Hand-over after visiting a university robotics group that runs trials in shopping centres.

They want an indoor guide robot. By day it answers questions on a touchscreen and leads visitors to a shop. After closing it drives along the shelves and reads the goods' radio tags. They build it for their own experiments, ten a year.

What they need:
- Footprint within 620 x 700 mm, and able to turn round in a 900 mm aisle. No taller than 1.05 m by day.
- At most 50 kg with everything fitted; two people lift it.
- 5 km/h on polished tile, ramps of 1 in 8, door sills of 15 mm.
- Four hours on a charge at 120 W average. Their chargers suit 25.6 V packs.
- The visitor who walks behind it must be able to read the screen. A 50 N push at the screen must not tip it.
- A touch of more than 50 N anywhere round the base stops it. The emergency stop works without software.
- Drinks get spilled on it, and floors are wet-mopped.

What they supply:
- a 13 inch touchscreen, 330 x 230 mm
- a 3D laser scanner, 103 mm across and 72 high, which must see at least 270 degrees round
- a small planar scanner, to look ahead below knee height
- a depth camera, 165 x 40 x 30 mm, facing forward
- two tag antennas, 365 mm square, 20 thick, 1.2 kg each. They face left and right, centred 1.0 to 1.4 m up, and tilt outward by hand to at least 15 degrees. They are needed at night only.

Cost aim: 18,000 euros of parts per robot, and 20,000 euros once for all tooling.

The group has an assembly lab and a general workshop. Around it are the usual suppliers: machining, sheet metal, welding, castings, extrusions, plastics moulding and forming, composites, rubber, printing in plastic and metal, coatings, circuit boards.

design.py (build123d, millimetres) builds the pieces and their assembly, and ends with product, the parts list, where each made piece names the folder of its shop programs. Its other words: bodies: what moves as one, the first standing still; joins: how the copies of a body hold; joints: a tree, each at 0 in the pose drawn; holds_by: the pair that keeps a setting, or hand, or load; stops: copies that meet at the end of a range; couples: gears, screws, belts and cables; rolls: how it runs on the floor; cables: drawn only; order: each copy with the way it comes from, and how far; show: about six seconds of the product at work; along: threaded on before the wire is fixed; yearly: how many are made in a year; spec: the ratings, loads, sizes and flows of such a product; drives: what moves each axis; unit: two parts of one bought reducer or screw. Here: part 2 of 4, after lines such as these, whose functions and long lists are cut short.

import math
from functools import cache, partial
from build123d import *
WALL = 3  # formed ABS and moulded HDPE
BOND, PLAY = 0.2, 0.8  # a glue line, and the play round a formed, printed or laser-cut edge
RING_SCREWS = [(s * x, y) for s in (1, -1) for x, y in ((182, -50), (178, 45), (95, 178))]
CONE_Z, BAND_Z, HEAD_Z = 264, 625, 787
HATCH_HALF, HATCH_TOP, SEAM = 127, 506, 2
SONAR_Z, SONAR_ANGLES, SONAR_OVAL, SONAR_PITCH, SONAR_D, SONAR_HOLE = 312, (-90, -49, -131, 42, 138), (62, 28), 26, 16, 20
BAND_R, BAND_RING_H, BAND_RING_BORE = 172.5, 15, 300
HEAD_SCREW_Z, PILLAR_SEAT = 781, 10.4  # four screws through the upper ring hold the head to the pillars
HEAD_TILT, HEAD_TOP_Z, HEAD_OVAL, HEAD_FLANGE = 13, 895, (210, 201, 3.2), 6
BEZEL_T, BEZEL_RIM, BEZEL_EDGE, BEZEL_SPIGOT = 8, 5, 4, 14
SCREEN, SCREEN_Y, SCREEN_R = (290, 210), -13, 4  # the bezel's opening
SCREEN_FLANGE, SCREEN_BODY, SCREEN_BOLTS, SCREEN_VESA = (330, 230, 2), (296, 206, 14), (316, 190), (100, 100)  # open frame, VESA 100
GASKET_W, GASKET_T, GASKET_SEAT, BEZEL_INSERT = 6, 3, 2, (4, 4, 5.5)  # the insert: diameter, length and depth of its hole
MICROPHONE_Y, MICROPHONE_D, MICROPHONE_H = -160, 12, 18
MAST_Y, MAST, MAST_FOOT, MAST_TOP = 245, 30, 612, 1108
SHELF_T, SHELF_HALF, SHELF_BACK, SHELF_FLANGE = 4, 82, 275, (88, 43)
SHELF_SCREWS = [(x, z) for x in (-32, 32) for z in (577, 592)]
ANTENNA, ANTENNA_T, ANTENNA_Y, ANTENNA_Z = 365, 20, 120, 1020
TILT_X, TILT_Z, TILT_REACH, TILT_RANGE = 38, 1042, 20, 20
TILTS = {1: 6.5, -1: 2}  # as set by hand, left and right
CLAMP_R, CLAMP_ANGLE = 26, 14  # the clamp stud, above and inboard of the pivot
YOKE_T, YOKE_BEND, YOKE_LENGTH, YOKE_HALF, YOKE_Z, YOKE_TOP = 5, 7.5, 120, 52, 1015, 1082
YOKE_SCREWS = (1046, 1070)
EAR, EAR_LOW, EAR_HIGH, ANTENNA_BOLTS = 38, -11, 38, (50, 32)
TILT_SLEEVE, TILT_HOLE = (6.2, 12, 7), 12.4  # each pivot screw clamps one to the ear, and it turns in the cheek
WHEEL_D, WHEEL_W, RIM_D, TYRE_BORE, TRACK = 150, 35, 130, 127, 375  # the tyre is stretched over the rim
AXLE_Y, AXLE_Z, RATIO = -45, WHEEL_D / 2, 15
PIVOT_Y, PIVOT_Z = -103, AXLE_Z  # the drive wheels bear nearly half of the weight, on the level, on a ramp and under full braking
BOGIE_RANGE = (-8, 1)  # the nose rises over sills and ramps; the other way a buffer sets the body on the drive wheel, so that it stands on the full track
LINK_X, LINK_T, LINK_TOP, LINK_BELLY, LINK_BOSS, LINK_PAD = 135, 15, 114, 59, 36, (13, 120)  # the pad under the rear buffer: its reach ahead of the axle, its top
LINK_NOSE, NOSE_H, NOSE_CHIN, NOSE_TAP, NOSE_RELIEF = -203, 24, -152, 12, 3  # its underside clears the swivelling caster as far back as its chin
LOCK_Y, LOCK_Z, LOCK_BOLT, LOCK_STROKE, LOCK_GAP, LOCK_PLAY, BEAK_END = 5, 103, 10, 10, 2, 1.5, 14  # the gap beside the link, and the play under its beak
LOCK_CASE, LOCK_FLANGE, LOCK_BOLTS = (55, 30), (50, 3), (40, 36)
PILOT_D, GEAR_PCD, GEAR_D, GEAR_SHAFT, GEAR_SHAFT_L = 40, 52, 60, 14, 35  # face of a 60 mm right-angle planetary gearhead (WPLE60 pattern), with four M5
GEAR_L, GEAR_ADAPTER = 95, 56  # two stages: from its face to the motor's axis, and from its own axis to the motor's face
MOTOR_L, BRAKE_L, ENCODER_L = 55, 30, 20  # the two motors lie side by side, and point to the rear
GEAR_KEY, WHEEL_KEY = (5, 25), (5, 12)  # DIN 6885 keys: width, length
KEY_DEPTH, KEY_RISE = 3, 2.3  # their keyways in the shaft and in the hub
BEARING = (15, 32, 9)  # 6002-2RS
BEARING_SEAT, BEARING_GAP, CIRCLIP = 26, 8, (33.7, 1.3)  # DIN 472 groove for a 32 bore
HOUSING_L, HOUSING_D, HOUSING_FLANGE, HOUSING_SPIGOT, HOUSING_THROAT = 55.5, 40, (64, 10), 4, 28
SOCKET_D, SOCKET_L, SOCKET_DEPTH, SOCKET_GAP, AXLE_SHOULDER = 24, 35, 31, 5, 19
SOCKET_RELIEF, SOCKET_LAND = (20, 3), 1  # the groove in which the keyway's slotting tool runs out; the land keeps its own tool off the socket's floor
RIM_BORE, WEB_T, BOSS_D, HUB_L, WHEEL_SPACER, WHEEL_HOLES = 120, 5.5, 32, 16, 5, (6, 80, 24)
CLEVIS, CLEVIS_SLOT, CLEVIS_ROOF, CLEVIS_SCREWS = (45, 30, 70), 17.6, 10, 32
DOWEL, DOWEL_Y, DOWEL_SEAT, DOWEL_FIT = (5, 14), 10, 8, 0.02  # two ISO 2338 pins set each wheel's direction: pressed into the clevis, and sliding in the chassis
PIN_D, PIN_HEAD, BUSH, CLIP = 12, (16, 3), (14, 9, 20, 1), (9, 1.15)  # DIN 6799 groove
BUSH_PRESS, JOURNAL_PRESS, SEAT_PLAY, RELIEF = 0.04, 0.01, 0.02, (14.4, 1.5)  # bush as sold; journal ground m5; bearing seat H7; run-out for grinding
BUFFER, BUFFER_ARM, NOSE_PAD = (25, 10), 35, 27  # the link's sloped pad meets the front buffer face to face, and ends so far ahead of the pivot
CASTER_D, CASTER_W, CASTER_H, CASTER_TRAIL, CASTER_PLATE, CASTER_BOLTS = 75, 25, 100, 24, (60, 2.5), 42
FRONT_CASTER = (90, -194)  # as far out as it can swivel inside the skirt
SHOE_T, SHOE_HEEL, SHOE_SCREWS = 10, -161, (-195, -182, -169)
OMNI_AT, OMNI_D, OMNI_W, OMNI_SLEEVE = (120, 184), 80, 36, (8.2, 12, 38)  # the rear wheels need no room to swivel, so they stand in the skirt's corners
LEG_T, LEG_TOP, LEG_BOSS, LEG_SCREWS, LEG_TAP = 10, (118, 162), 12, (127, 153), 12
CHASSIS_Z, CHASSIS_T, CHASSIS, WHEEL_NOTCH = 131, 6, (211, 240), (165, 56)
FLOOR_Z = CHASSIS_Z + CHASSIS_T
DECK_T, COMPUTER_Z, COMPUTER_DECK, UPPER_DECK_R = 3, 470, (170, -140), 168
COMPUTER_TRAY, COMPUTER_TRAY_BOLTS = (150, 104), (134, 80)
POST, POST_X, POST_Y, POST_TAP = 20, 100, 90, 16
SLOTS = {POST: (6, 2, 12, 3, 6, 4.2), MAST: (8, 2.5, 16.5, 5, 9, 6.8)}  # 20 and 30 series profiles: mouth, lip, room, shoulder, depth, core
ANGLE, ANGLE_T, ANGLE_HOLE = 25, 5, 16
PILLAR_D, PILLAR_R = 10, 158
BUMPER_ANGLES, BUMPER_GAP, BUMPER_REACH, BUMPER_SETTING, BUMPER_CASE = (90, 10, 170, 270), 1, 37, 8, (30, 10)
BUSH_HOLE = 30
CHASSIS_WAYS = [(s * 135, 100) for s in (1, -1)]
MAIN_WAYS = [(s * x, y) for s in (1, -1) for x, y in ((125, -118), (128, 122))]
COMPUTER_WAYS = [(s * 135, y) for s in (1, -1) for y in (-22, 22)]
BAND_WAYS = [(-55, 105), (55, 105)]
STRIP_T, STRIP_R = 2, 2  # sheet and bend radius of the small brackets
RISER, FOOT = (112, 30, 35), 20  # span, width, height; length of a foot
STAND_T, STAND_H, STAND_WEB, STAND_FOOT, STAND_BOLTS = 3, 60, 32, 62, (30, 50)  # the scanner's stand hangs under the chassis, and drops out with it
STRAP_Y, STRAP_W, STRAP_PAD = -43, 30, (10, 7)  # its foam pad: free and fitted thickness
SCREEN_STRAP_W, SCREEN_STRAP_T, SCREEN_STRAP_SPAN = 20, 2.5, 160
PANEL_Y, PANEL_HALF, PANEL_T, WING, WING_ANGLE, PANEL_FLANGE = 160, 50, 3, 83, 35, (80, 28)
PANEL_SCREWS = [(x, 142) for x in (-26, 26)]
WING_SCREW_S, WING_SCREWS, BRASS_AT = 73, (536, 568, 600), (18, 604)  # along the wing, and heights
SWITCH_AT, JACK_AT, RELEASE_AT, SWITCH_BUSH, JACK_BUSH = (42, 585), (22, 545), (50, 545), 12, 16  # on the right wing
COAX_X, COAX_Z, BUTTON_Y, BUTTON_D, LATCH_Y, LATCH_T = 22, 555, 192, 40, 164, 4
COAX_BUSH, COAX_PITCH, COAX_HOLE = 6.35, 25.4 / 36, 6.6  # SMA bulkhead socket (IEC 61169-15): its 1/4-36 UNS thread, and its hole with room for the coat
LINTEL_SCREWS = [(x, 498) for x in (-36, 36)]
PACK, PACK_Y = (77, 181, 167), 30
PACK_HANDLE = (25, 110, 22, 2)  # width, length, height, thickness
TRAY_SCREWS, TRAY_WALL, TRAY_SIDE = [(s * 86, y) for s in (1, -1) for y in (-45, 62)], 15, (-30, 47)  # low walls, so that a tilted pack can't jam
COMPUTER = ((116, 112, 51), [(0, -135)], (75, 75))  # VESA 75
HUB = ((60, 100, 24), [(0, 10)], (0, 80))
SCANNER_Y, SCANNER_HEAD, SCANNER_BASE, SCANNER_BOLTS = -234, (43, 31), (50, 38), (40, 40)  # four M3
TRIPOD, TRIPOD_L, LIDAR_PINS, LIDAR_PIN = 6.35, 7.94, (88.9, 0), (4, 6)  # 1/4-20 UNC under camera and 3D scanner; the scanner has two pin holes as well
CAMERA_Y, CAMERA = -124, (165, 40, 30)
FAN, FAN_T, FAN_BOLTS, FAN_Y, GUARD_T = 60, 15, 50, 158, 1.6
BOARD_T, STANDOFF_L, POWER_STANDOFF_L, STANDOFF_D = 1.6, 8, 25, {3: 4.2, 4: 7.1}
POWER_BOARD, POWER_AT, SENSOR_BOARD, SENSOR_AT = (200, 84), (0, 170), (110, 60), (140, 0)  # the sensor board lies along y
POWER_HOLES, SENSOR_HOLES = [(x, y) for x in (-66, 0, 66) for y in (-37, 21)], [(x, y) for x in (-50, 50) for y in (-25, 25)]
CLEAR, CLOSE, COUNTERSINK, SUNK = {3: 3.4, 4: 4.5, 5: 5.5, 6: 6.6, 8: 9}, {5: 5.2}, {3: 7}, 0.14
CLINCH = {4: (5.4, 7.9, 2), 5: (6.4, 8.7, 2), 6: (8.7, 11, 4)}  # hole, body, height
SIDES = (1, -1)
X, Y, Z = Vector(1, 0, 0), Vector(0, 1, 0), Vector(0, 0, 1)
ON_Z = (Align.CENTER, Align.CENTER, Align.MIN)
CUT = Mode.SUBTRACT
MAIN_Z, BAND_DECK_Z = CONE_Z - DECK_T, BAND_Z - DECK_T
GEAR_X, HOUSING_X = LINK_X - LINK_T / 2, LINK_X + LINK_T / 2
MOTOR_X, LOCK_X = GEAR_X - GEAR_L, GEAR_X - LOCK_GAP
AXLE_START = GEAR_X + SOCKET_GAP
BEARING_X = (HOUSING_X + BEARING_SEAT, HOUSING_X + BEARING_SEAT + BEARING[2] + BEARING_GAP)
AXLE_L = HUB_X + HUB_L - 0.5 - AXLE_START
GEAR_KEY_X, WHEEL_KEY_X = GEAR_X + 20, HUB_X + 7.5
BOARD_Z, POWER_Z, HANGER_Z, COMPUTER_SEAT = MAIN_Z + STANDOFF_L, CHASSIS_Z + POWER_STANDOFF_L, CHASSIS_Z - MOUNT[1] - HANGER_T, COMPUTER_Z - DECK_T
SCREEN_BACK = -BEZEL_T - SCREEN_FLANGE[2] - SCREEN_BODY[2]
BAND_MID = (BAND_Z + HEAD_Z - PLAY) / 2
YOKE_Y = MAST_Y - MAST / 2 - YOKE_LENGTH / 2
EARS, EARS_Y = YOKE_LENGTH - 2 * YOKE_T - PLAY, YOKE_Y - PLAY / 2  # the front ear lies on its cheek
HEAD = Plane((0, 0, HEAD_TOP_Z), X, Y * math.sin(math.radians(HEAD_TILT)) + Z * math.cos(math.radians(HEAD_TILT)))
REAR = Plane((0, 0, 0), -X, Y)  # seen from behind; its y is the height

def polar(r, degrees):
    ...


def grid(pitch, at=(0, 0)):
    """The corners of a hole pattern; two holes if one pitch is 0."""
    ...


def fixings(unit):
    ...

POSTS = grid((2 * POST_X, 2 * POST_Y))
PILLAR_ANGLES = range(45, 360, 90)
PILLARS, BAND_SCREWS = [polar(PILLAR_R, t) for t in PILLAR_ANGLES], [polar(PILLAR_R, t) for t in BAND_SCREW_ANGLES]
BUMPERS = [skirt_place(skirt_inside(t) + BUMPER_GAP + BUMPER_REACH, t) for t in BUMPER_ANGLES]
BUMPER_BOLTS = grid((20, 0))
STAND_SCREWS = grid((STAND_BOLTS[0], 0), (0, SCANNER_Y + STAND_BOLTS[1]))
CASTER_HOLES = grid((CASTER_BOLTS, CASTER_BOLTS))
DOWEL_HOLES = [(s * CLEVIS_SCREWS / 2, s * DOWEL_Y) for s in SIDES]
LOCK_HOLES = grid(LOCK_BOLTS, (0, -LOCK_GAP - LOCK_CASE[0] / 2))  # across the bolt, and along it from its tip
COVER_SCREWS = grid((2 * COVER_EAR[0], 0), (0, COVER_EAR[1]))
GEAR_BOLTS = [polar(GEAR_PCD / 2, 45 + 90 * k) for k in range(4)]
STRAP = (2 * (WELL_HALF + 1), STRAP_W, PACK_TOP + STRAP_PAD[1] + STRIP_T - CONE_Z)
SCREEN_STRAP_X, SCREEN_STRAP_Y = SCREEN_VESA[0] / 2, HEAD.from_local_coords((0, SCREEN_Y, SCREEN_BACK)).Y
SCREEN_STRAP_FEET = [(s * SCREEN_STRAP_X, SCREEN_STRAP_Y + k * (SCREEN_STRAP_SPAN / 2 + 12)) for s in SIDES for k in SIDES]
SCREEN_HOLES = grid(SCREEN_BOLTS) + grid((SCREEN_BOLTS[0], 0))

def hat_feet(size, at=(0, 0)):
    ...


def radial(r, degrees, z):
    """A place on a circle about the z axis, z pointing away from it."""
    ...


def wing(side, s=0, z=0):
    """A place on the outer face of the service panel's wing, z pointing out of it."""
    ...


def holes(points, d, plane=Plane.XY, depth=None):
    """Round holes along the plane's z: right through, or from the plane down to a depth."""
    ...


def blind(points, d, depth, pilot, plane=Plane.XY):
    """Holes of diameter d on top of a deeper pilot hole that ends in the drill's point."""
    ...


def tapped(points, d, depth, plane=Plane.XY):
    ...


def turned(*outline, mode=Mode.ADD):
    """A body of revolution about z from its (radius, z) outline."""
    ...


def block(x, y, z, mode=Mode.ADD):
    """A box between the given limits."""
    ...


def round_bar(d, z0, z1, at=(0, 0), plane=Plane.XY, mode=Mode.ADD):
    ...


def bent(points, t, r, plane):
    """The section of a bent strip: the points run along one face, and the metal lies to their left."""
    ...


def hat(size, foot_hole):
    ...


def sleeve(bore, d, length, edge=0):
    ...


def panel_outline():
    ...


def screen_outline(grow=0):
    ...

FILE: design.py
def make_computer_tray():
    with BuildPart() as p:
        with BuildSketch():
            RectangleRounded(*COMPUTER_TRAY, 8)
        extrude(amount=DECK_T)
        holes(grid(COMPUTER[2]) + grid(COMPUTER_TRAY_BOLTS), CLEAR[4])
        holes([(0, 0)], 70)  # air for the computer
    return p.part


def make_band_deck():
    with BuildPart() as p:
        round_bar(2 * UPPER_DECK_R, 0, DECK_T)
        holes(POSTS + PILLARS + PANEL_SCREWS, CLEAR[5])
        holes(hat_feet(RISER), CLEAR[4])
        holes(BAND_SCREWS, CLEAR[3])
        holes(BAND_WAYS, BUSH_HOLE)
        holes([(-116, 0), (116, 0), (0, -100)], 64)  # air rises to the fan
    return p.part


def make_head_deck():
    with BuildPart() as p:
        round_bar(2 * UPPER_DECK_R, 0, DECK_T)
        holes(fixings(HUB) + SCREEN_STRAP_FEET, CLEAR[4])
        holes(BAND_SCREWS, CLEAR[3])
        holes(BAND_WAYS, BUSH_HOLE)
        holes([(-105, 0), (105, 0)], 70)  # air for the screen and the hub
    return p.part


def profile_outline(size):
    """A square aluminium profile with a T-slot in each face."""
    mouth, lip, room, shoulder, depth, _ = SLOTS[size]
    h = size / 2
    half = [(h - 1, h), (mouth / 2, h), (mouth / 2, h - lip), (room / 2, h - lip), (room / 2, h - shoulder), (room / 2 - depth + shoulder, h - depth)]
    face = half + [(-x, y) for x, y in half[::-1]]
    return [q for turn in (lambda x, y: (x, y), lambda x, y: (-y, x), lambda x, y: (-x, -y), lambda x, y: (y, -x)) for q in (turn(*v) for v in face)]


def profile(size, length, thread, ends):
    with BuildPart() as p:
        with BuildSketch():
            Polygon(*profile_outline(size), align=None)
            Circle(SLOTS[size][5] / 2, mode=CUT)
        extrude(amount=length)
        for z0, z1 in ends:
            round_bar(thread, z0, z1, mode=CUT)
    return p.part


POST_L, MAST_L, MAST_TAP = BAND_DECK_Z - FLOOR_Z, MAST_TOP - MAST_FOOT, 20
POST_BOLTS = [z - ANGLE_HOLE - FLOOR_Z for z in (MAIN_Z, COMPUTER_SEAT)]


def make_post():
    """The angles' screws reach through their slot nuts into two cross holes, which set the decks' heights."""
    with BuildPart() as p:
        add(profile(POST, POST_L, 5, [(0, POST_TAP), (POST_L - POST_TAP, POST_L)]))
        holes([(0, z) for z in POST_BOLTS], CLOSE[5], Plane.YZ)
    return p.part


def make_post_angle():
    """Its upright leg bears on a profile at x = 0, its tapped leg on a deck at z = 0."""
    with BuildPart() as p:
        block((0, ANGLE), (-POST / 2, POST / 2), (0, ANGLE))
        block((ANGLE_T, ANGLE), (-POST / 2, POST / 2), (ANGLE_T, ANGLE), CUT)
        holes([(ANGLE_HOLE, 0)], 5)
        holes([(0, ANGLE_HOLE)], CLOSE[5], Plane.YZ)
    return p.part


SPACER_TAP, SPACER_EDGE, PILLAR_L = 11, 0.5, HEAD_Z - BAND_Z


def make_pillar():
    """Its cross hole is turned outward as its screw is tightened."""
    with BuildPart() as p:
        round_bar(PILLAR_D, 0, PILLAR_L)
        chamfer(p.edges().filter_by(GeomType.CIRCLE), SPACER_EDGE)
        tapped([(0, 0)], 5, SPACER_TAP, -Plane.XY)
        holes([(0, HEAD_SCREW_Z - BAND_Z)], 3, Plane.YZ)
    return p.part


def make_battery_tray():
    bend, reach = STRIP_T + STRIP_R, TRAY_SCREWS[0][0] + 7
    x, y, (front, back) = PACK[0] + PLAY / 2 + STRIP_T, (PACK[1] + PLAY) / 2 + STRIP_T, TRAY_SIDE
    with BuildPart() as p:
        extrude(bent([(-y, TRAY_WALL), (-y, 0), (y, 0), (y, TRAY_WALL)], STRIP_T, STRIP_R, Plane.YZ), amount=reach, both=True)
        for s in SIDES:  # room for the posts, and relief for the sides' bends
            block((s * (POST_X - POST / 2 - 1), s * reach), (POST_Y - PACK_Y - 12, POST_Y - PACK_Y + 12), (0, TRAY_WALL), CUT)
            block((s * (x - bend - STRIP_T), s * reach), (front - PACK_Y - 3, back - PACK_Y + 3), (0, TRAY_WALL), CUT)
        extrude(bent([(-x, TRAY_WALL), (-x, 0), (x, 0), (x, TRAY_WALL)], STRIP_T, STRIP_R, Plane.XZ.offset(PACK_Y - back)), amount=back - front, dir=-Y)
        holes([(u, v - PACK_Y) for u, v in TRAY_SCREWS], CLEAR[4])
    return p.part


def make_battery_strap():
    return hat(STRAP, CLEAR[4])


def make_scanner_stand():
    """Built under the scanner's middle; z = 0 is the chassis's underside."""
    half = SCANNER_BASE[0] / 2
    with BuildPart() as p:
        extrude(bent([(STAND_FOOT, 0), (STAND_WEB, 0), (STAND_WEB, STAND_H), (-half, STAND_H)], STAND_T, STAND_T, Plane.YZ), amount=half, both=True)
        holes(grid(SCANNER_BOLTS), CLEAR[3])
        holes([(x, y - SCANNER_Y) for x, y in STAND_SCREWS], CLEAR[4])
    return p.part


def make_sensor_riser():
    with BuildPart() as p:
        add(hat(RISER, CLINCH[4][0]))
        holes([(0, 0)], CLEAR[6])
        holes(grid(LIDAR_PINS), LIDAR_PIN[0])
    return p.part


def make_screen_strap():
    """Built about the middle of its feet; its top lies under the screen."""
    t, half = SCREEN_STRAP_T, SCREEN_STRAP_SPAN / 2
    seat = Pos(0, -SCREEN_STRAP_Y, -HEAD_Z - DECK_T) * HEAD.location * Pos(0, SCREEN_Y, SCREEN_BACK)
    top = lambda y: seat.position.Z - y * math.tan(math.radians(HEAD_TILT)) - t / math.cos(math.radians(HEAD_TILT))
    with BuildPart() as p:
        extrude(bent([(-half - FOOT, 0), (t - half, 0), (t - half, top(t - half)), (half - t, top(half - t)), (half - t, 0), (half + FOOT, 0)], t, t, Plane.YZ),
                amount=SCREEN_STRAP_W / 2, both=True)
        holes([(0, y - SCREEN_STRAP_Y) for _, y in SCREEN_STRAP_FEET[:2]], CLINCH[4][0])
        holes(grid((0, SCREEN_VESA[1])), CLEAR[4], Plane(seat), t + 1)
    return p.part


def make_service_panel():
    low, high, (width, reach) = COMPUTER_Z, BAND_DECK_Z, PANEL_FLANGE
    with BuildPart() as p:
        extrude(bent(panel_outline(), PANEL_T, PANEL_T, Plane.XY.offset(low + 9)), amount=high - low - 18, dir=Z)
        extrude(bent([(PANEL_Y - reach, low), (PANEL_Y, low), (PANEL_Y, high), (PANEL_Y - reach, high)], PANEL_T, PANEL_T, Plane.YZ), amount=width / 2, both=True)
        holes(PANEL_SCREWS, CLINCH[5][0], Plane.XY.offset(high), PANEL_T)
        holes(PANEL_SCREWS, CLINCH[5][0], Plane.XY.offset(low + PANEL_T), PANEL_T)
        face = REAR.offset(PANEL_Y)
        holes(SHELF_SCREWS, CLINCH[5][0], face, PANEL_T)
        holes(grid((2 * COAX_X, 0), (0, COAX_Z)), COAX_HOLE, face, PANEL_T)
        holes(LINTEL_SCREWS, CLEAR[4], face, PANEL_T)
        holes([(0, HATCH_TOP)], 24, face, PANEL_T)
        for s in SIDES:
            for z in WING_SCREWS:
                holes([(0, 0)], CLINCH[4][0], wing(s, WING_SCREW_S, z), PANEL_T)
        holes([(0, 0)], CLINCH[4][0], wing(1, *BRASS_AT), PANEL_T)
        for at, bush in ((SWITCH_AT, SWITCH_BUSH), (RELEASE_AT, SWITCH_BUSH), (JACK_AT, JACK_BUSH)):
            holes([(0, 0)], bush + 0.2, wing(-1, *at), PANEL_T)
    return p.part


def bare_board(size, screw_holes):
    with BuildPart() as p:
        with BuildSketch():
            Rectangle(*size)
        extrude(amount=BOARD_T)
        holes(screw_holes, 3.2)
    return p.part


def make_power_board():
    return bare_board(POWER_BOARD, POWER_HOLES)


def make_sensor_board():
    return bare_board(SENSOR_BOARD, SENSOR_HOLES)


# ---- Mast kit

def make_mast_shelf():
    width, drop = SHELF_FLANGE
    with BuildPart() as p:
        extrude(bent([(SHELF_BACK, MAST_FOOT), (PANEL_Y, MAST_FOOT), (PANEL_Y, MAST_FOOT - drop)], SHELF_T, SHELF_T, Plane.YZ), amount=width / 2, both=True)
        with BuildSketch(Plane.XY.offset(MAST_FOOT)) as top:
            half = [(width / 2, PANEL_Y + 16), (SHELF_HALF, PANEL_Y + 38), (SHELF_HALF, MAST_Y + 10), (width / 2, SHELF_BACK)]
            Polygon(*half, *[(-x, y) for x, y in half[::-1]], align=None)
            fillet(top.vertices().filter_by(lambda v: abs(v.X) > width / 2 + 1), 6)
        extrude(amount=-SHELF_T)
        holes(SHELF_SCREWS, CLEAR[5], REAR.offset(PANEL_Y + SHELF_T), SHELF_T)
        holes([(0, MAST_Y)], CLEAR[8], Plane.XY.offset(MAST_FOOT))
        holes(grid((MAST + 2 * ANGLE_HOLE, 0), (0, MAST_Y)), CLEAR[5], Plane.XY.offset(MAST_FOOT))
    return p.part


def make_mast():
    return profile(MAST, MAST_L, 8, [(0, MAST_TAP)])


def clamp_at(tilt):
    """The clamp stud from the pivot: inboard and up."""
    return polar(CLAMP_R, 90 + CLAMP_ANGLE - tilt)


def make_yoke():
    """A channel on the mast; each cheek has the two pivots and two curved slots that limit the tilt."""
    y = YOKE_LENGTH / 2
    with BuildPart() as p:
        extrude(bent([(-y, YOKE_TOP), (-y, YOKE_Z), (y, YOKE_Z), (y, YOKE_TOP)], YOKE_T, YOKE_BEND, Plane.YZ), amount=YOKE_HALF, both=True)
        for s in SIDES:  # room for the panels' lower edges
            block((s * (YOKE_HALF - 8), s * YOKE_HALF), (-y, y), (YOKE_Z, TILT_Z - 12), CUT)
        fillet(p.edges().filter_by(Axis.Y).group_by(Axis.Z)[-1], 6)
        with BuildSketch(Plane.XZ):
            for s in SIDES:
                ends = [(s * (TILT_X + x), TILT_Z + z) for x, z in map(clamp_at, (0.6, TILT_RANGE / 2, TILT_RANGE - 0.6))]
                SlotArc(Edge.make_three_point_arc(*ends), CLEAR[6])
        extrude(amount=y, both=True, mode=CUT)
        holes(grid((2 * TILT_X, 0), (0, TILT_Z)), TILT_HOLE, REAR)
        holes([(0, z) for z in YOKE_SCREWS], CLEAR[5], REAR)
        holes([(0, z) for z in YOKE_SCREWS], 10, REAR, y)  # for the driver
    return p.part


ANTENNA_HOLES = grid(ANTENNA_BOLTS, (0, (EAR_LOW + EAR_HIGH) / 2))


def make_antenna_bracket():
    """Built about its pivot, the panel on +x."""
    y = EARS / 2
    with BuildPart() as p:
        extrude(bent([(TILT_REACH - EAR, -y), (TILT_REACH, -y), (TILT_REACH, y), (TILT_REACH - EAR, y)], YOKE_T, YOKE_BEND, Plane.XY.offset(EAR_LOW)), amount=EAR_HIGH - EAR_LOW,
                dir=Z)
        fillet(p.edges().filter_by(Axis.Y).group_by(Axis.X)[0], 8)
        holes([(0, 0), clamp_at(0)], CLINCH[6][0], Plane.XZ)
        holes(ANTENNA_HOLES, CLEAR[5], Plane.YZ)
    return p.part


# ---- Running gear

LINK_AXLE = (AXLE_Y - PIVOT_Y, AXLE_Z - PIVOT_Z)


LINK_SEAT = CASTER_H - PIVOT_Z


def link_outline(stock=0):
    """Seen along the pivot: x is the robot's y from the pivot, y the height above it. The stock lies on the shoe's seat."""
    nose, heel, beak = (y - PIVOT_Y for y in (LINK_NOSE, SHOE_HEEL, BEAK_END))
    top, belly, pad, catch = (z - PIVOT_Z for z in (LINK_TOP, LINK_BELLY, LINK_PAD[1], LOCK_Z + LOCK_BOLT / 2 + LOCK_PLAY))
    front, back, shoulder, chin = LINK_AXLE[0] - LINK_PAD[0], LINK_AXLE[0] + LINK_BOSS, heel + NOSE_RELIEF, LINK_SEAT - NOSE_H
    swing = math.radians(-BOGIE_RANGE[0])
    crest, brow = ((CHASSIS_Z - BUFFER[1] - PIVOT_Z) / math.cos(swing) + x * math.tan(swing) for x in (-NOSE_PAD, shoulder))
    with BuildSketch() as s:
        Polygon((nose, LINK_SEAT + stock), (nose, chin), (NOSE_CHIN - PIVOT_Y, chin), (belly, belly), (LINK_AXLE[0], belly), (back, 0), (back, catch), (beak, catch), (beak, pad),
                (front, pad), (front - pad + top, top), (crest - top - NOSE_PAD, top), (-NOSE_PAD, crest), (shoulder, brow), (shoulder, LINK_SEAT + stock), align=None)
        with Locations(LINK_AXLE):
            Circle(LINK_BOSS)
        fillet(s.vertices().filter_by(lambda v: nose + 1 < v.X < front and v.Y < chin + 1 or abs(v.X - back) < 0.1 and v.Y > 1), 8)
        fillet(s.vertices().filter_by(lambda v: v.X > beak - 1 or v.Y > top - 1 or v.X < nose + 1 and v.Y < chin + 1), 2)
        with Locations((heel, LINK_SEAT + NOSE_RELIEF)):  # rounds the corner, and lets the cutter run out
            SlotCenterToCenter(2, 2 * NOSE_RELIEF, rotation=90, mode=CUT)
    return s.face()


LINK_BOLTS = [(LINK_AXLE[0] + x, LINK_AXLE[1] + y) for x, y in GEAR_BOLTS]
LINK_CASTER = [y - PIVOT_Y for y in SHOE_SCREWS]
UNDER, ABOVE = Plane.XZ, Plane((0, 0, 0), X, Y)


def make_bogie_link():
    with BuildPart() as p:
        extrude(link_outline(), amount=LINK_T / 2, both=True)
        holes([LINK_AXLE], PILOT_D)
        holes([(0, 0)], PIN_D)
        holes(LINK_BOLTS, CLEAR[5])
        tapped([(x, 0) for x in LINK_CASTER], 6, NOSE_TAP, ABOVE.offset(LINK_SEAT))
        holes([(0, 0)], 5, UNDER.offset(PIVOT_Z - LINK_BELLY), PIVOT_Z - LINK_BELLY)
    return p.part


CLEVIS_TOP = CHASSIS_Z - PIVOT_Z
CLEVIS_TAP, DOWEL_DRILL = 16, (DOWEL[0] - 0.2, DOWEL_SEAT + 3)


def make_pivot_clevis():
    w, l, h = CLEVIS
    with BuildPart() as p:
        block((-w / 2, w / 2), (-l / 2, l / 2), (CLEVIS_TOP - h, CLEVIS_TOP))
        with BuildSketch(Plane.XZ):
            with Locations((0, CLEVIS_TOP - CLEVIS_ROOF - h)):
                RectangleRounded(CLEVIS_SLOT, 2 * h, 6.5)
        extrude(amount=l, both=True, mode=CUT)
        holes([(0, 0)], BUSH[0], Plane.YZ)
        tapped(grid((CLEVIS_SCREWS, 0)), 6, CLEVIS_TAP, Plane.XY.offset(CLEVIS_TOP))
        blind(DOWEL_HOLES, DOWEL[0] - DOWEL_FIT, DOWEL_SEAT, DOWEL_DRILL, Plane.XY.offset(CLEVIS_TOP))
    return p.part


PIN_FIT, PIN_GRIP = PIN_D - 0.04, CLEVIS[0] + 0.6
PIN_L = PIN_GRIP + 4.5


def make_pivot_pin():
    """From under its head toward -z."""
    r, (head, high) = PIN_FIT / 2, PIN_HEAD
    with BuildPart() as p:
        turned((0, high), (0, -PIN_L), (r - 0.8, -PIN_L), (r, 0.8 - PIN_L), (r, 0), (head / 2, 0), (head / 2, high))
        with BuildSketch(Plane.XY.offset(-PIN_GRIP)):
            Circle(PIN_D)
            Circle(CLIP[0] / 2, mode=CUT)
        extrude(amount=-CLIP[1], mode=CUT)
    return p.part


SHOE_HOLES = [(LINK_X - FRONT_CASTER[0], y - FRONT_CASTER[1]) for y in SHOE_SCREWS]


def make_caster_shoe():
    """Built about the caster's swivel and its own middle plane; its tab lies on the link's nose. The right one is turned over."""
    half, tab = CASTER_PLATE[0] / 2, HOUSING_X - FRONT_CASTER[0]
    nose, heel = LINK_NOSE - FRONT_CASTER[1], SHOE_HEEL - FRONT_CASTER[1]
    with BuildPart() as p:
        with BuildSketch() as s:
            Polygon((-half, -half), (half - 2, -half), (tab, nose), (tab, heel), (half, heel), (-half, half), align=None)
            fillet(s.vertices(), 5)
        extrude(amount=SHOE_T / 2, both=True)
        holes(SHOE_HOLES, CLEAR[6])
        holes(CASTER_HOLES, 5)
    return p.part


LEG_H, LEG_HOLES = CHASSIS_Z - OMNI_D / 2, [y - OMNI_AT[1] for y in LEG_SCREWS]


def make_wheel_leg():
    """Built about the rear wheel's axle: x is the robot's y, y the height."""
    front, back = (y - OMNI_AT[1] for y in LEG_TOP)
    with BuildPart() as p:
        with BuildSketch() as s:
            knee = LEG_H - 2 * LEG_TAP
            Polygon((front, LEG_H), (front, knee), (-LEG_BOSS / 2, -LEG_BOSS), (LEG_BOSS, -LEG_BOSS), (LEG_BOSS, LEG_BOSS), (back, LEG_H), align=None)
            fillet(s.vertices().filter_by(lambda v: v.Y < LEG_H - 1), 10)
        extrude(amount=LEG_T / 2, both=True)
        holes([(0, 0)], CLEAR[8])
        tapped([(x, 0) for x in LEG_HOLES], 5, LEG_TAP, ABOVE.offset(LEG_H))
    return p.part


CIRCLIP_Z = BEARING_X[1] + BEARING[2] - HOUSING_X

def housing_outside():
    r, flange, pilot = HOUSING_D / 2, HOUSING_FLANGE[0] / 2, PILOT_D / 2 - 0.02
    return [(pilot - 0.5, -HOUSING_SPIGOT), (pilot, 0.5 - HOUSING_SPIGOT), (pilot, 0), (flange, 0), (flange, HOUSING_FLANGE[1] - 0.5), (flange - 0.5, HOUSING_FLANGE[1]),
            (r, HOUSING_FLANGE[1]), (r, HOUSING_L - 0.5), (r - 0.5, HOUSING_L)]


def housing_inside():
    r = (BEARING[1] + SEAT_PLAY) / 2
    return [(r + 0.5, HOUSING_L), (r, HOUSING_L - 0.5), (r, BEARING_SEAT), (HOUSING_THROAT / 2, BEARING_SEAT), (HOUSING_THROAT / 2, -HOUSING_SPIGOT)]


def make_axle_housing():
    with BuildPart() as p:
        turned(*housing_outside(), *housing_inside())
        round_bar(CIRCLIP[0], CIRCLIP_Z, CIRCLIP_Z + CIRCLIP[1], mode=CUT)
        holes(GEAR_BOLTS, CLEAR[5])
    return p.part


AXLE_TAP, AXLE_COLLAR_L, JOURNAL_L = 16, BEARING_X[0] - AXLE_START, BEARING_X[1] + BEARING[2] + 1 - AXLE_START
SOCKET_KEYWAY, SOCKET_KEYWAY_L = GEAR_SHAFT / 2 + KEY_RISE, SOCKET_DEPTH - SOCKET_LAND - SOCKET_RELIEF[1]


def axle_outside():
    """Socket, collar, bearing journal and wheel seat."""
    socket, collar, shoulder = SOCKET_D / 2, AXLE_SHOULDER / 2, AXLE_COLLAR_L
    journal, seat = (BEARING[0] + JOURNAL_PRESS) / 2, (BEARING[0] - SEAT_PLAY) / 2
    return [(socket, 0), (socket, SOCKET_L - 1), (collar, SOCKET_L - 1), (collar, shoulder), (journal, shoulder), (journal, JOURNAL_L), (seat, JOURNAL_L),
            (seat, AXLE_L - 0.8), (seat - 0.8, AXLE_L)]


def keyway(key, z, floor):
    """A round-ended pocket on +x."""
    with BuildSketch(Plane((floor, 0, z), Z, X)) as s:
        SlotOverall(key[1], key[0])
    extrude(s.sketch, amount=20, mode=CUT)


def make_axle():
    with BuildPart() as p:
        turned((0, 0), *axle_outside(), (0, AXLE_L))
        add(sleeve(RELIEF[0], SOCKET_D, RELIEF[1]).moved(Pos(0, 0, AXLE_COLLAR_L)), mode=CUT)
        turned((0, 0), (GEAR_SHAFT / 2 + 0.51, 0), (GEAR_SHAFT / 2 + 0.01, 0.5), (GEAR_SHAFT / 2 + 0.01, SOCKET_DEPTH), (0, SOCKET_DEPTH), mode=CUT)
        round_bar(SOCKET_RELIEF[0], SOCKET_KEYWAY_L, SOCKET_KEYWAY_L + SOCKET_RELIEF[1], mode=CUT)
        block((0, SOCKET_KEYWAY), (-GEAR_KEY[0] / 2, GEAR_KEY[0] / 2), (0, SOCKET_KEYWAY_L), CUT)
        keyway(WHEEL_KEY, WHEEL_KEY_X - AXLE_START, BEARING[0] / 2 - KEY_DEPTH)
        tapped([(0, 0)], 6, AXLE_TAP, Plane.XY.offset(AXLE_L))
    return p.part


INNER_SPACER, OUTER_SPACER = (15.2, 19), (28, 31.8)


def make_inner_spacer():
    return sleeve(*INNER_SPACER, BEARING_GAP)


def make_outer_spacer():
    return sleeve(*OUTER_SPACER, BEARING_GAP)


def make_wheel_spacer():
    return sleeve(*INNER_SPACER, WHEEL_SPACER)


HUB_KEYWAY = BEARING[0] / 2 + KEY_RISE


def make_wheel_hub():
    """z = 0 is the floor of its dish, which covers the axle housing."""
    r, bore, back = RIM_D / 2, BEARING[0] / 2, WEB_T - WHEEL_W
    with BuildPart() as p:
        turned((bore, 0.5), (bore + 0.5, 0), (RIM_BORE / 2, 0), (RIM_BORE / 2, back), (r - 1, back), (r, back + 1), (r, WEB_T), (BOSS_D / 2, WEB_T), (BOSS_D / 2, HUB_L - 1),
               (BOSS_D / 2 - 1, HUB_L), (bore, HUB_L))
        block((0, HUB_KEYWAY), (-WHEEL_KEY[0] / 2, WHEEL_KEY[0] / 2), (0, HUB_L), CUT)
        with PolarLocations(WHEEL_HOLES[1] / 2, WHEEL_HOLES[0]):
            Hole(WHEEL_HOLES[2] / 2)
    return p.part


# ---- Standard parts

HEADS = {"ISO4762": {3: (5.5, 3, 2.5), 4: (7, 4, 3), 5: (8.5, 5, 4), 6: (10, 6, 5), 8: (13, 8, 6)},
         "ISO7380": {3: (5.7, 1.65, 2), 4: (7.6, 2.2, 2.5), 5: (9.5, 2.75, 3), 6: (10.5, 3.3, 4)}, "ISO10642": {3: (6.72, 1.86, 2)}}


def hexagon(across, z0, z1, mode=Mode.ADD):
    with BuildSketch(Plane.XY.offset(z0)) as s:
        RegularPolygon(across / 2, 6, major_radius=False)
    extrude(s.sketch, amount=z1 - z0, mode=mode)


@cache
def screw(name):
    standard, size = name.split(" M")
    d, length = map(int, size.split("x"))
    across, high, key = HEADS[standard][d]
    r, top = across / 2, 0 if standard == "ISO10642" else high
    head = {"ISO4762": [(d / 2, 0), (r, 0), (r, 0.9 * high), (r - 0.1 * d, high)], "ISO10642": [(d / 2, -high), (r, 0)],
            "ISO7380": [(d / 2, 0), (r, 0), (r, 0.15 * high), (0.9 * r, 0.4 * high), (0.4 * r + 0.3, high)]}[standard]
    with BuildPart() as p:
        turned((0, -length), (0.38 * d, -length), (d / 2, 0.12 * d - length), *head, (0, top))
        hexagon(key, top - 0.55 * high, top, CUT)
    return p.part


def make_tripod_screw():
    with BuildPart() as p:
        turned((0, -TRIPOD_L), (0.4 * TRIPOD, -TRIPOD_L), (TRIPOD / 2, 0.8 - TRIPOD_L), (TRIPOD / 2, 0), (5.5, 0), (5.5, 0.8), (2.6, 3.3), (0, 3.3))
        hexagon(4, 1.3, 3.3, CUT)
    return p.part


def tapping_screw(d, length, head):
    with BuildPart() as p:
        turned((0, -length), (0.1 * d, -length), (d / 2, 0.8 * d - length), (d / 2, 0), (head / 2, 0), (head / 2, 0.45 * d), (head / 3, 0.75 * d), (0, 0.75 * d))
    return p.part


def collar(bore, *steps):
    """A stepped ring from (diameter, from, to) rows."""
    with BuildPart() as p:
        for step in steps:
            round_bar(*step)
        if bore:
            holes([(0, 0)], bore)
    return p.part


def clinch_nut(d):
    hole, body, high = CLINCH[d]
    return collar(d, (hole, -0.9, 0), (body, 0, high))


def nut(d, across, high):
    with BuildPart() as p:
        hexagon(across, 0, high)
        holes([(0, 0)], d)
    return p.part


def lock_nut(d):
    """With its nylon insert."""
    across, high, ring, top = {5: (8, 4.7, 7.4, 6.2), 8: (13, 6.8, 12.2, 9.2)}[d]
    with BuildPart() as p:
        add(nut(d, across, high))
        add(collar(d, (ring, high, top)))
    return p.part


def dowel():
    r, length = DOWEL[0] / 2, DOWEL[1]
    with BuildPart() as p:
        turned((0, 0), (r - 0.5, 0), (r, 0.5), (r, length - 0.5), (r - 0.5, length), (0, length))
    return p.part


def open_ring(bore, d, t, mouth):
    with BuildPart() as p:
        add(sleeve(bore, d, t))
        block((0, d), (-mouth / 2, mouth / 2), (0, t), CUT)
    return p.part


def parallel_key(key):
    with BuildPart() as p:
        with BuildSketch(Plane((0, 0, 0), Z, X)):
            SlotOverall(key[1], key[0])
        extrude(amount=key[0])
    return p.part


def slot_nut(size):
    """z = 0 is the profile's face, x the slot."""
    mouth, lip, room, shoulder, depth, _ = SLOTS[size]
    half = [(mouth / 2 - 0.1, -0.6), (mouth / 2 - 0.1, -lip), (room / 2 - 1, -lip), (room / 2 - 1, -shoulder), (room / 2 - depth + shoulder, 1 - depth)]
    with BuildPart() as p:
        with BuildSketch(Plane.YZ):
            Polygon(*half, *[(-x, y) for x, y in half[::-1]], align=None)
        extrude(amount=6, both=True)
        holes([(0, 0)], 5)
    return p.part


# ---- Bought units

UNIT_TAP = 7


def socket(plane, x, y, w=9, l=9):
    """The shroud round a plug, with a key in one corner."""
    with BuildSketch(plane) as s:
        with Locations((x, y)):
            Rectangle(w, l)
            Rectangle(w - 2, l - 2, mode=CUT)
        with Locations((x + w / 2 - 1, y + l / 2 - 1)):
            Rectangle(2, 2)
    extrude(s.sketch, amount=4)


def make_unit(unit, ports, fins=0, behind=()):
    """A cased unit, tapped M4 from below; behind are the sockets on its +y face."""
    (l, w, h), _, pitch = unit
    with BuildPart() as p:
        with BuildSketch():
            RectangleRounded(l, w, 4)
        extrude(amount=h)
        chamfer(p.edges().group_by(Axis.Z)[-1], 1)
        if fins:
            with BuildSketch(Plane.XY.offset(h)):
                with GridLocations(6, 0, fins, 1):
                    Rectangle(3, w / 3)
            extrude(amount=-5, mode=CUT)
        for plane, sockets in ((Plane.XY.offset(h), ports.values()), (REAR.offset(w / 2), behind)):
            for place in sockets:
                socket(plane, *place)
        holes(grid(pitch), 4, -Plane.XY, UNIT_TAP)
    return p.part


PACK_PLUG = (70, 6)  # its sunk socket: along the pack, and how deep


def make_battery():
    width, length, high, t = PACK_HANDLE
    y, top = length / 2, PACK[2] + high
    with BuildPart() as p:
        Box(*PACK, align=ON_Z)
        fillet(p.edges(), 4)
        block((-8, 8), (PACK_PLUG[0] - 5, PACK_PLUG[0] + 5), (PACK[2] - PACK_PLUG[1], PACK[2]), CUT)
        extrude(bent([(y, PACK[2] - t), (y - 8, top), (8 - y, top), (-y, PACK[2] - t)], t, 8, Plane.YZ), amount=width / 2, both=True)  # its carrying strap
    return p.part


def foam(*size):
    with BuildPart() as p:
        Box(*size, align=ON_Z)
    return p.part


BRAKE_Z = GEAR_ADAPTER + MOTOR_L  # along the motor, from the wheel's axis
ENCODER_Z = BRAKE_Z + BRAKE_L
MOTOR_END = ENCODER_Z + ENCODER_L
ROTOR_SHAFT, GEAR_TAP, PLUG_R = 8, 12, 36


def make_gearhead():
    """Its output points to +z, and its motor to +x."""
    r = GEAR_D / 2
    with BuildPart() as p:
        block((-r, GEAR_ADAPTER), (-r, r), (-GEAR_L - r, r - GEAR_L))
        chamfer(p.edges().filter_by(Axis.X), 4)
        add(collar(GEAR_SHAFT + 0.06, (GEAR_D - 0.4, r - GEAR_L - 4, 0), (PILOT_D - 0.04, 0, 3)))
        round_bar(44, -GEAR_L - 15, -12, mode=CUT)
        round_bar(ROTOR_SHAFT + 0.06, 0, GEAR_ADAPTER, (0, -GEAR_L), Plane.YZ, CUT)
        holes(GEAR_BOLTS, 5, depth=GEAR_TAP)
    return p.part


def make_gearhead_output():
    with BuildPart() as p:
        add(collar(0, (43, -45, -12.1), (20, 6 - GEAR_L, -45), (GEAR_SHAFT, -13, GEAR_SHAFT_L)))
        keyway(GEAR_KEY, GEAR_KEY_X - GEAR_X, GEAR_SHAFT / 2 - KEY_DEPTH)
    return p.part


def motor_stage(d, z0, z1, room):
    """One case of the motor's stack, with its socket on +x."""
    with BuildPart() as p:
        add(collar(ROTOR_SHAFT + 0.06, (d, z0, z1)))
        block((0, PLUG_R), (-6, 6), ((z0 + z1) / 2 - 5, (z0 + z1) / 2 + 5))
        holes([(0, 0)], ROTOR_SHAFT + 0.06)
        round_bar(room, z0 + 4, z1 - 4, mode=CUT)
    return p.part


def make_motor_rotor():
    with BuildPart() as p:
        add(collar(0, (ROTOR_SHAFT, 15, MOTOR_END - 2), (10, 4, 15), (34, GEAR_ADAPTER + 4.1, BRAKE_Z - 4.1)))  # shaft, bevel pinion, magnets
        round_bar(46, BRAKE_Z + 13, ENCODER_Z - 13)  # brake disc
        round_bar(32, ENCODER_Z + 9.5, MOTOR_END - 9.5)  # code wheel
    return p.part


LOCK_UP, ARMATURE = CHASSIS_Z - LOCK_Z, (18, -45, -28)  # the armature: diameter, and its ends from the bolt's tip


def make_lock_case():
    """Built about the tip of its drawn-in bolt, which shoots to +z; y is up."""
    (length, width), (flange, t), (d, back, front) = LOCK_CASE, LOCK_FLANGE, ARMATURE
    with BuildPart() as p:
        block((-width / 2, width / 2), (-width / 2, LOCK_UP), (-LOCK_GAP - length, -LOCK_GAP))
        fillet(p.edges().filter_by(Axis.Z).group_by(Axis.Y)[0], 6)
        block((-flange / 2, flange / 2), (LOCK_UP - t, LOCK_UP), (4 - LOCK_GAP - length, -LOCK_GAP - 4))
        round_bar(d + 0.5, back, front + LOCK_STROKE, mode=CUT)
        round_bar(LOCK_BOLT + 0.1, back, 0, mode=CUT)
        holes([(x, -z) for x, z in LOCK_HOLES], CLEAR[4], ABOVE)
    return p.part


def make_lock_bolt():
    with BuildPart() as p:
        add(collar(0, ARMATURE, (LOCK_BOLT, ARMATURE[2], 0)))
        chamfer(p.edges().group_by(Axis.Z)[-1], 1)
    return p.part


def make_tyre():
    with BuildPart() as p:
        add(sleeve(TYRE_BORE, WHEEL_D, WHEEL_W))
        fillet(p.edges().filter_by(lambda e: e.geom_type == GeomType.CIRCLE and e.radius > RIM_D / 2 + 1), 5)
    return p.part


CASTER_AXLE = CASTER_D / 2 - CASTER_H


def make_caster_plate():
    size, t = CASTER_PLATE
    with BuildPart() as p:
        with BuildSketch():
            RectangleRounded(size, size, 5)
        extrude(amount=-t)
        add(collar(0, (44, -8.5, -t), (10, -14.1, -t), (18, -17, -14.1)))
        holes(CASTER_HOLES, CLEAR[5])
    return p.part


def make_caster_fork():
    with BuildPart() as p:
        with BuildSketch(Plane.YZ):
            Polygon((-16, -12), (CASTER_TRAIL - 7, CASTER_AXLE - 7), (CASTER_TRAIL + 8, CASTER_AXLE - 7), (CASTER_TRAIL + 8, CASTER_AXLE + 10), (16, -12), align=None)
        extrude(amount=CASTER_W / 2 + 3, both=True)
        block((-CASTER_W / 2 - 0.2, CASTER_W / 2 + 0.2), (-50, 50), (-100, 0), CUT)
        add(sleeve(10.06, 44, 5.4).moved(Pos(0, 0, -14)))
        round_bar(8, -CASTER_W / 2 - 4, CASTER_W / 2 + 4, (CASTER_TRAIL, CASTER_AXLE), Plane.YZ)
    return p.part


def make_caster_wheel():
    with BuildPart() as p:
        round_bar(CASTER_D, -CASTER_W / 2, CASTER_W / 2)
        fillet(p.edges().filter_by(GeomType.CIRCLE), 6)
        holes([(0, 0)], 8.06)
    return p.part


ROLLERS, ROLLER = 6, (18, 26)  # in each of two rows; diameter and length


def make_omni_wheel():
    (d, length), r = ROLLER, OMNI_D / 2
    with BuildPart() as roller:
        with BuildSketch(Plane.XY):
            Circle(r)
            with Locations((r - d / 2, 0)):
                Rectangle(d, length, align=(Align.MIN, Align.CENTER), mode=Mode.INTERSECT)
        revolve(axis=Axis((r - d / 2, 0, 0), Y))
        round_bar(4, -length / 2 - 4.5, length / 2 + 4.5, (r - d / 2, 0), Plane.XZ)
    with BuildPart() as p:
        round_bar(2 * (r - d) - 2, -OMNI_W / 2, OMNI_W / 2)
        for row, turn in ((1, 0), (-1, 180 / ROLLERS)):
            with Locations((0, 0, row * OMNI_W / 4)):
                with PolarLocations(0, ROLLERS, turn + 180 / ROLLERS):
                    Box(r - 2, 2, 10, align=(Align.MIN, Align.CENTER, Align.CENTER))
                with PolarLocations(0, ROLLERS, turn):
                    add(roller.part)
        holes([(0, 0)], OMNI_SLEEVE[1] + 0.06)
    return p.part


RUBBER_TAP = 6


def rubber_mount(d, high, thread, both):
    with BuildPart() as p:
        round_bar(d, 0, high)
        holes([(0, 0)], thread, -Plane.XY, RUBBER_TAP)
        if both:
            holes([(0, 0)], thread, Plane.XY.offset(high), RUBBER_TAP)
    return p.part


THUMB_STUD = 8


def make_thumb_screw():
    with BuildPart() as p:
        add(collar(0, (4, -THUMB_STUD, 0), (8, 0, 6), (16, 6, 9.5)))
    return p.part


def make_bumper_switch():
    """Its sprung plunger, on +y, opens the contact after 1 mm, and gives 20 more."""
    size, high = BUMPER_CASE
    with BuildPart() as p:
        Box(size, size, high, align=ON_Z)
        round_bar(8, size / 2, BUMPER_REACH, (0, high / 2), REAR)
        holes(BUMPER_BOLTS, 4)
    return p.part


def make_laser_scanner():
    size, high = SCANNER_BASE
    with BuildPart() as p:
        Box(size, size, high, align=ON_Z)
        fillet(p.edges().filter_by(Axis.Z), 4)
        round_bar(SCANNER_HEAD[0], high, high + SCANNER_HEAD[1])
        holes(grid(SCANNER_BOLTS), 3, -Plane.XY, UNIT_TAP)
    return p.part


LIDAR = (103, 72)


def make_lidar():
    d, high = LIDAR
    with BuildPart() as p:
        add(collar(0, (d, 0, 18), (d - 4, 18, high - 16), (d, high - 16, high)))
        fillet(p.edges().group_by(Axis.Z)[-1], 4)
        holes([(0, 0)], TRIPOD, -Plane.XY, UNIT_TAP)
        holes(grid(LIDAR_PINS), LIDAR_PIN[0] + 0.2, -Plane.XY, LIDAR_PIN[1] - 0.5)
    return p.part


def make_depth_camera():
    w, l, h = CAMERA
    with BuildPart() as p:
        with BuildSketch(Plane.XZ):
            with Locations((0, h / 2)):
                RectangleRounded(w, h, 10)
        extrude(amount=l / 2, both=True)
        holes([(x, h / 2) for x in (-60, 0, 15)], 12, Plane.XZ.offset(l / 2), 2)
        holes([(0, 0)], TRIPOD, -Plane.XY, UNIT_TAP)
    return p.part


SONAR_BACK = -16


def make_sonar():
    with BuildPart() as p:
        block((-23, 23), (-10, 10), (-9.6, -8))
        block((-6, 6), (-3, 3), (SONAR_BACK, -9.6))
        for at in grid((SONAR_PITCH, 0)):
            round_bar(SONAR_D, -8, 1.6, at)
            round_bar(SONAR_D - 4, 0.6, 1.6, at, mode=CUT)
    return p.part


def make_fan():
    with BuildPart() as p:
        with BuildSketch():
            RectangleRounded(FAN, FAN, 4)
            Circle(FAN / 2 - 2, mode=CUT)
            Circle(12)
            with PolarLocations(FAN / 4 + 4, 7):
                Rectangle(20, 3, rotation=12)
        extrude(amount=FAN_T)
        holes(grid((FAN_BOLTS, FAN_BOLTS)), 3.4)
    return p.part


def make_fan_guard():
    with BuildPart() as p:
        with BuildSketch():
            for r in (28, 21, 14, 7):
                Circle(r + GUARD_T / 2)
                Circle(r - GUARD_T / 2, mode=CUT)
            for angle in (45, -45):
                Rectangle(math.sqrt(2) * FAN_BOLTS, GUARD_T, rotation=angle)
            with GridLocations(FAN_BOLTS, FAN_BOLTS, 2, 2):
                Circle(3.5)
                Circle(1.7, mode=CUT)
        extrude(amount=GUARD_T)
    return p.part


def make_touchscreen():
    """z = 0 is its glass, which lies flush in the frame's flange."""
    t = SCREEN_FLANGE[2]
    with BuildPart() as p:
        with BuildSketch():
            RectangleRounded(*SCREEN_FLANGE[:2], SCREEN_R)
        extrude(amount=-t)
        holes(SCREEN_HOLES, CLEAR[3])
        with BuildSketch(Plane.XY.offset(-t)):
            RectangleRounded(*SCREEN_BODY[:2], SCREEN_R)
        extrude(amount=-SCREEN_BODY[2])
        for at in grid(SCREEN_VESA):
            round_bar(4, -t - SCREEN_BODY[2], UNIT_TAP - t - SCREEN_BODY[2], at, mode=CUT)
    return p.part


def make_gasket():
    with BuildPart() as p:
        extrude(screen_outline(GASKET_W + 0.5), amount=GASKET_T, dir=-Z)
        extrude(screen_outline(0.5), amount=GASKET_T, dir=-Z, mode=CUT)
    return p.part


SPEAKER = (166, 36, 22)


def make_speaker():
    with BuildPart() as p:
        with BuildSketch():
            RectangleRounded(*SPEAKER[:2], 6)
        extrude(amount=-SPEAKER[2])
        with BuildSketch():
            RectangleRounded(SPEAKER[0] - 10, SPEAKER[1] - 9, 3)
        extrude(amount=-3, mode=CUT)
    return p.part


def make_microphone():
    with BuildPart() as p:
        add(collar(0, (MICROPHONE_D - 3, 2, MICROPHONE_H), (MICROPHONE_D, -BEZEL_T, 2), (MICROPHONE_D + 6, -BEZEL_T - 5, -BEZEL_T)))
        fillet(p.edges().group_by(Axis.Z)[-1], 3)
    return p.part


BUTTON_BACK, PANEL_BACK = 28, 20  # how far the stop button and the panel's fittings reach inward


def make_stop_button():
    with BuildPart() as p:
        add(collar(0, (22, -BUTTON_BACK, 0), (30, 0, 4), (18, 4, 11), (BUTTON_D, 11, 22)))
        fillet(p.edges().group_by(Axis.Z)[-1], 6)
    return p.part


def make_main_switch():
    with BuildPart() as p:
        add(collar(0, (SWITCH_BUSH, -PANEL_T, 8), (4, 8, 20)))
        block((-14, 14), (-8, 8), (-PANEL_BACK, -PANEL_T))
    return p.part


def make_release_button():
    with BuildPart() as p:
        add(collar(0, (SWITCH_BUSH - 2, -PANEL_BACK, -12), (SWITCH_BUSH, -12, 0), (SWITCH_BUSH + 3, 0, 2), (8, 2, 4)))
    return p.part


def make_charge_socket():
    with BuildPart() as p:
        add(collar(0, (JACK_BUSH - 4, -PANEL_BACK, -10), (JACK_BUSH, -10, 0), (JACK_BUSH + 3, 0, 2), (JACK_BUSH, 2, 7)))
        round_bar(JACK_BUSH - 3, -3, 7, mode=CUT)
        for angle in (90, 210, 330):
            round_bar(2, -3, 4, polar(3.5, angle))
    return p.part


ANTENNA_SHIFT = EARS_Y - ANTENNA_Y
ANTENNA_TAPS = {s: [(y + s * ANTENNA_SHIFT, z + TILT_Z - ANTENNA_Z) for y, z in ANTENNA_HOLES] for s in SIDES}
ANTENNA_PLUG, ANTENNA_HEADS = (10 - ANTENNA / 2, 16), (74, 302)  # above its socket, two screw heads


def make_antenna(side):
    """x = 0 is its back, z = 0 its lower edge."""
    edge = REAR.offset(ANTENNA / 2)
    with BuildPart() as p:
        block((0, ANTENNA_T), (-ANTENNA / 2, ANTENNA / 2), (0, ANTENNA))
        fillet(p.edges(), 3)
        with BuildSketch(edge):  # a recess with two screw heads
            with Locations((-ANTENNA_T / 2 - 1, ANTENNA / 2 + 6)):
                SlotOverall(250, 7, rotation=90)
        extrude(amount=-2, mode=CUT)
        for z in (-114, 114):
            round_bar(6, -2, 0, (-ANTENNA_T / 2 - 1, ANTENNA / 2 + 6 + z), edge)
        round_bar(8, -8, 0, ANTENNA_PLUG, Plane.YZ)
        for z in ANTENNA_HEADS:
            round_bar(7, -2, 0, (ANTENNA_PLUG[0], z), Plane.YZ)
        for at in ANTENNA_TAPS[side]:
            round_bar(5, 0, UNIT_TAP, at, Plane.YZ, CUT)
    return p.part


LEVER_STUD = 16


def make_clamp_lever():
    with BuildPart() as p:
        add(collar(0, (6, -LEVER_STUD, 0), (13, 0, 6), (16, 6, 22)))
        with BuildSketch(Plane.XZ):
            Polygon((0, 11), (44, 24), (44, 30), (0, 22), align=None)
        extrude(amount=5, both=True)
    return p.part


def make_mast_cap():
    with BuildPart() as p:
        with BuildSketch():
            RectangleRounded(MAST, MAST, 2)
        extrude(amount=4)
        round_bar(SLOTS[MAST][5] + 0.1, -8, 0)
    return p.part


# ---- Places

def on_top(points, z):
    return [Pos(x, y, z) for x, y in points]


def from_below(points, z):
    return [Pos(x, y, z) * Rot(180, 0, 0) for x, y in points]


def on_rear(points, y, flip=False):
    return [REAR.location * Pos(-x, z, y) * Rot(180 * flip, 0, 0) for x, z in points]


def outboard(x, sides=SIDES, up=Z, y=AXLE_Y, z=AXLE_Z):
    """On the wheel's axis, z pointing outward."""
    return [Plane((s * x, y, z), up, s * X).location for s in sides]


def within(places, *inner):
    return [a * b for a in places for b in inner]


def every(lots):
    return [place for places in lots.values() for place in places]


FLIP = Rot(180, 0, 0)
PLATE_Z = CHASSIS_Z - 2 * STAND_T
SWITCHES = within(BUMPERS[:3], Pos(0, 0, FLOOR_Z)) + within(BUMPERS[3:], Pos(0, 0, PLATE_Z + STAND_T))
MOTORS = [Plane((s * MOTOR_X, AXLE_Y, AXLE_Z), s * X, Y).location for s in SIDES]
LOCKS = [Plane((s * LOCK_X, LOCK_Y, LOCK_Z), s * Y, s * X).location for s in SIDES]
ANGLES = [Plane((x + math.copysign(POST / 2, x), y, z), X * math.copysign(1, x), -Z).location for z in (MAIN_Z, COMPUTER_SEAT) for x, y in POSTS]
MAST_ANGLES = [Plane((s * MAST / 2, MAST_Y, MAST_FOOT), s * X, Z).location for s in SIDES]
ANGLE_FACE = Pos(0, 0, ANGLE_HOLE) * Rot(0, 90, 0)
YOKE_FACES = on_rear([(0, z) for z in YOKE_SCREWS], MAST_Y - MAST / 2, True)
CASTERS, OMNIS = ([(s * x, y) for s in SIDES] for x, y in (FRONT_CASTER, OMNI_AT))
SHOES = [Pos(x, y, CASTER_H + SHOE_T / 2) * Rot(0, 180 * (x < 0), 0) for x, y in CASTERS]
TILTED = [Pos(s * TILT_X, EARS_Y, TILT_Z) * Rot(0, 0, 180 * (s < 0)) * Rot(0, TILTS[s], 0) for s in SIDES]
ANTENNAS = [place * Pos(TILT_REACH, -s * ANTENNA_SHIFT, ANTENNA_Z - TILT_Z) for s, place in zip(SIDES, TILTED)]
PIVOT_ENDS = [Plane((s * TILT_X, EARS_Y + k * EARS / 2, TILT_Z), Z, k * Y).location for s in SIDES for k in (-1, 1)]
CLAMPS = [Plane((s * (TILT_X + clamp_at(TILTS[s])[0]), YOKE_Y - YOKE_LENGTH / 2, TILT_Z + clamp_at(TILTS[s])[1]), (s * 0.36, 0, 1), -Y).location for s in SIDES]
RISERS = [Pos(0, CAMERA_Y, COMPUTER_Z), Pos(0, 0, BAND_Z)]
SCANNER_AT, SCREEN_AT, TRAY_AT = Pos(0, SCANNER_Y, CHASSIS_Z), HEAD.location * Pos(0, SCREEN_Y, -BEZEL_T), Pos(*COMPUTER[1][0], BOARD_Z)
WING_SEATS = [wing(s, WING_SCREW_S, z).location for s in SIDES for z in WING_SCREWS]
SWITCH_SEAT, JACK_SEAT, RELEASE_SEAT = (wing(-1, *at).location for at in (SWITCH_AT, JACK_AT, RELEASE_AT))
BRASS_SEAT, BEHIND_PANEL = wing(1, *BRASS_AT).location, Pos(0, 0, -PANEL_T) * FLIP
HEAD_SCREWS = [radial(BAND_R - SUNK, t, HEAD_SCREW_Z).location for t in PILLAR_ANGLES]
COAX_SEATS = on_rear([(s * COAX_X, COAX_Z) for s in SIDES], PANEL_Y)
FAN_SEAT = Plane((0, FAN_Y, BAND_MID), X, -Y).location
# Small parts that come in several lots
BUSHES = {"Chassis-1": on_top(CHASSIS_WAYS, FLOOR_Z), "Main deck-1": on_top(MAIN_WAYS, CONE_Z), "Computer deck-1": on_top(COMPUTER_WAYS, COMPUTER_Z),
          "Band deck-1": on_top(BAND_WAYS, BAND_Z), "Head deck-1": on_top(BAND_WAYS, HEAD_Z + DECK_T)}
NUTS = {"ring": on_top(RING_SCREWS, CONE_Z), "strap": from_below(hat_feet(STRAP, (0, STRAP_Y)), MAIN_Z), "cover": from_below(COVER_SCREWS, MAIN_Z),
        "camera": within(RISERS[:1], *on_top(hat_feet(RISER), STRIP_T)), "3D scanner": within(RISERS[1:], *on_top(hat_feet(RISER), STRIP_T)),
        "left wing": within(WING_SEATS[:len(WING_SCREWS)] + [BRASS_SEAT], BEHIND_PANEL), "right wing": within(WING_SEATS[len(WING_SCREWS):], BEHIND_PANEL),
        "left strap": on_top(SCREEN_STRAP_FEET[:2], HEAD_Z + DECK_T + SCREEN_STRAP_T), "right strap": on_top(SCREEN_STRAP_FEET[2:], HEAD_Z + DECK_T + SCREEN_STRAP_T)}
SHELL_SCREWS = {"ring": from_below(RING_SCREWS, MAIN_Z - WALL), "lintel": on_rear(LINTEL_SCREWS, PANEL_Y - PANEL_T, True),
                "left wing": within(WING_SEATS[:len(WING_SCREWS)], Pos(0, 0, 3)), "right wing": within(WING_SEATS[len(WING_SCREWS):], Pos(0, 0, 3))}
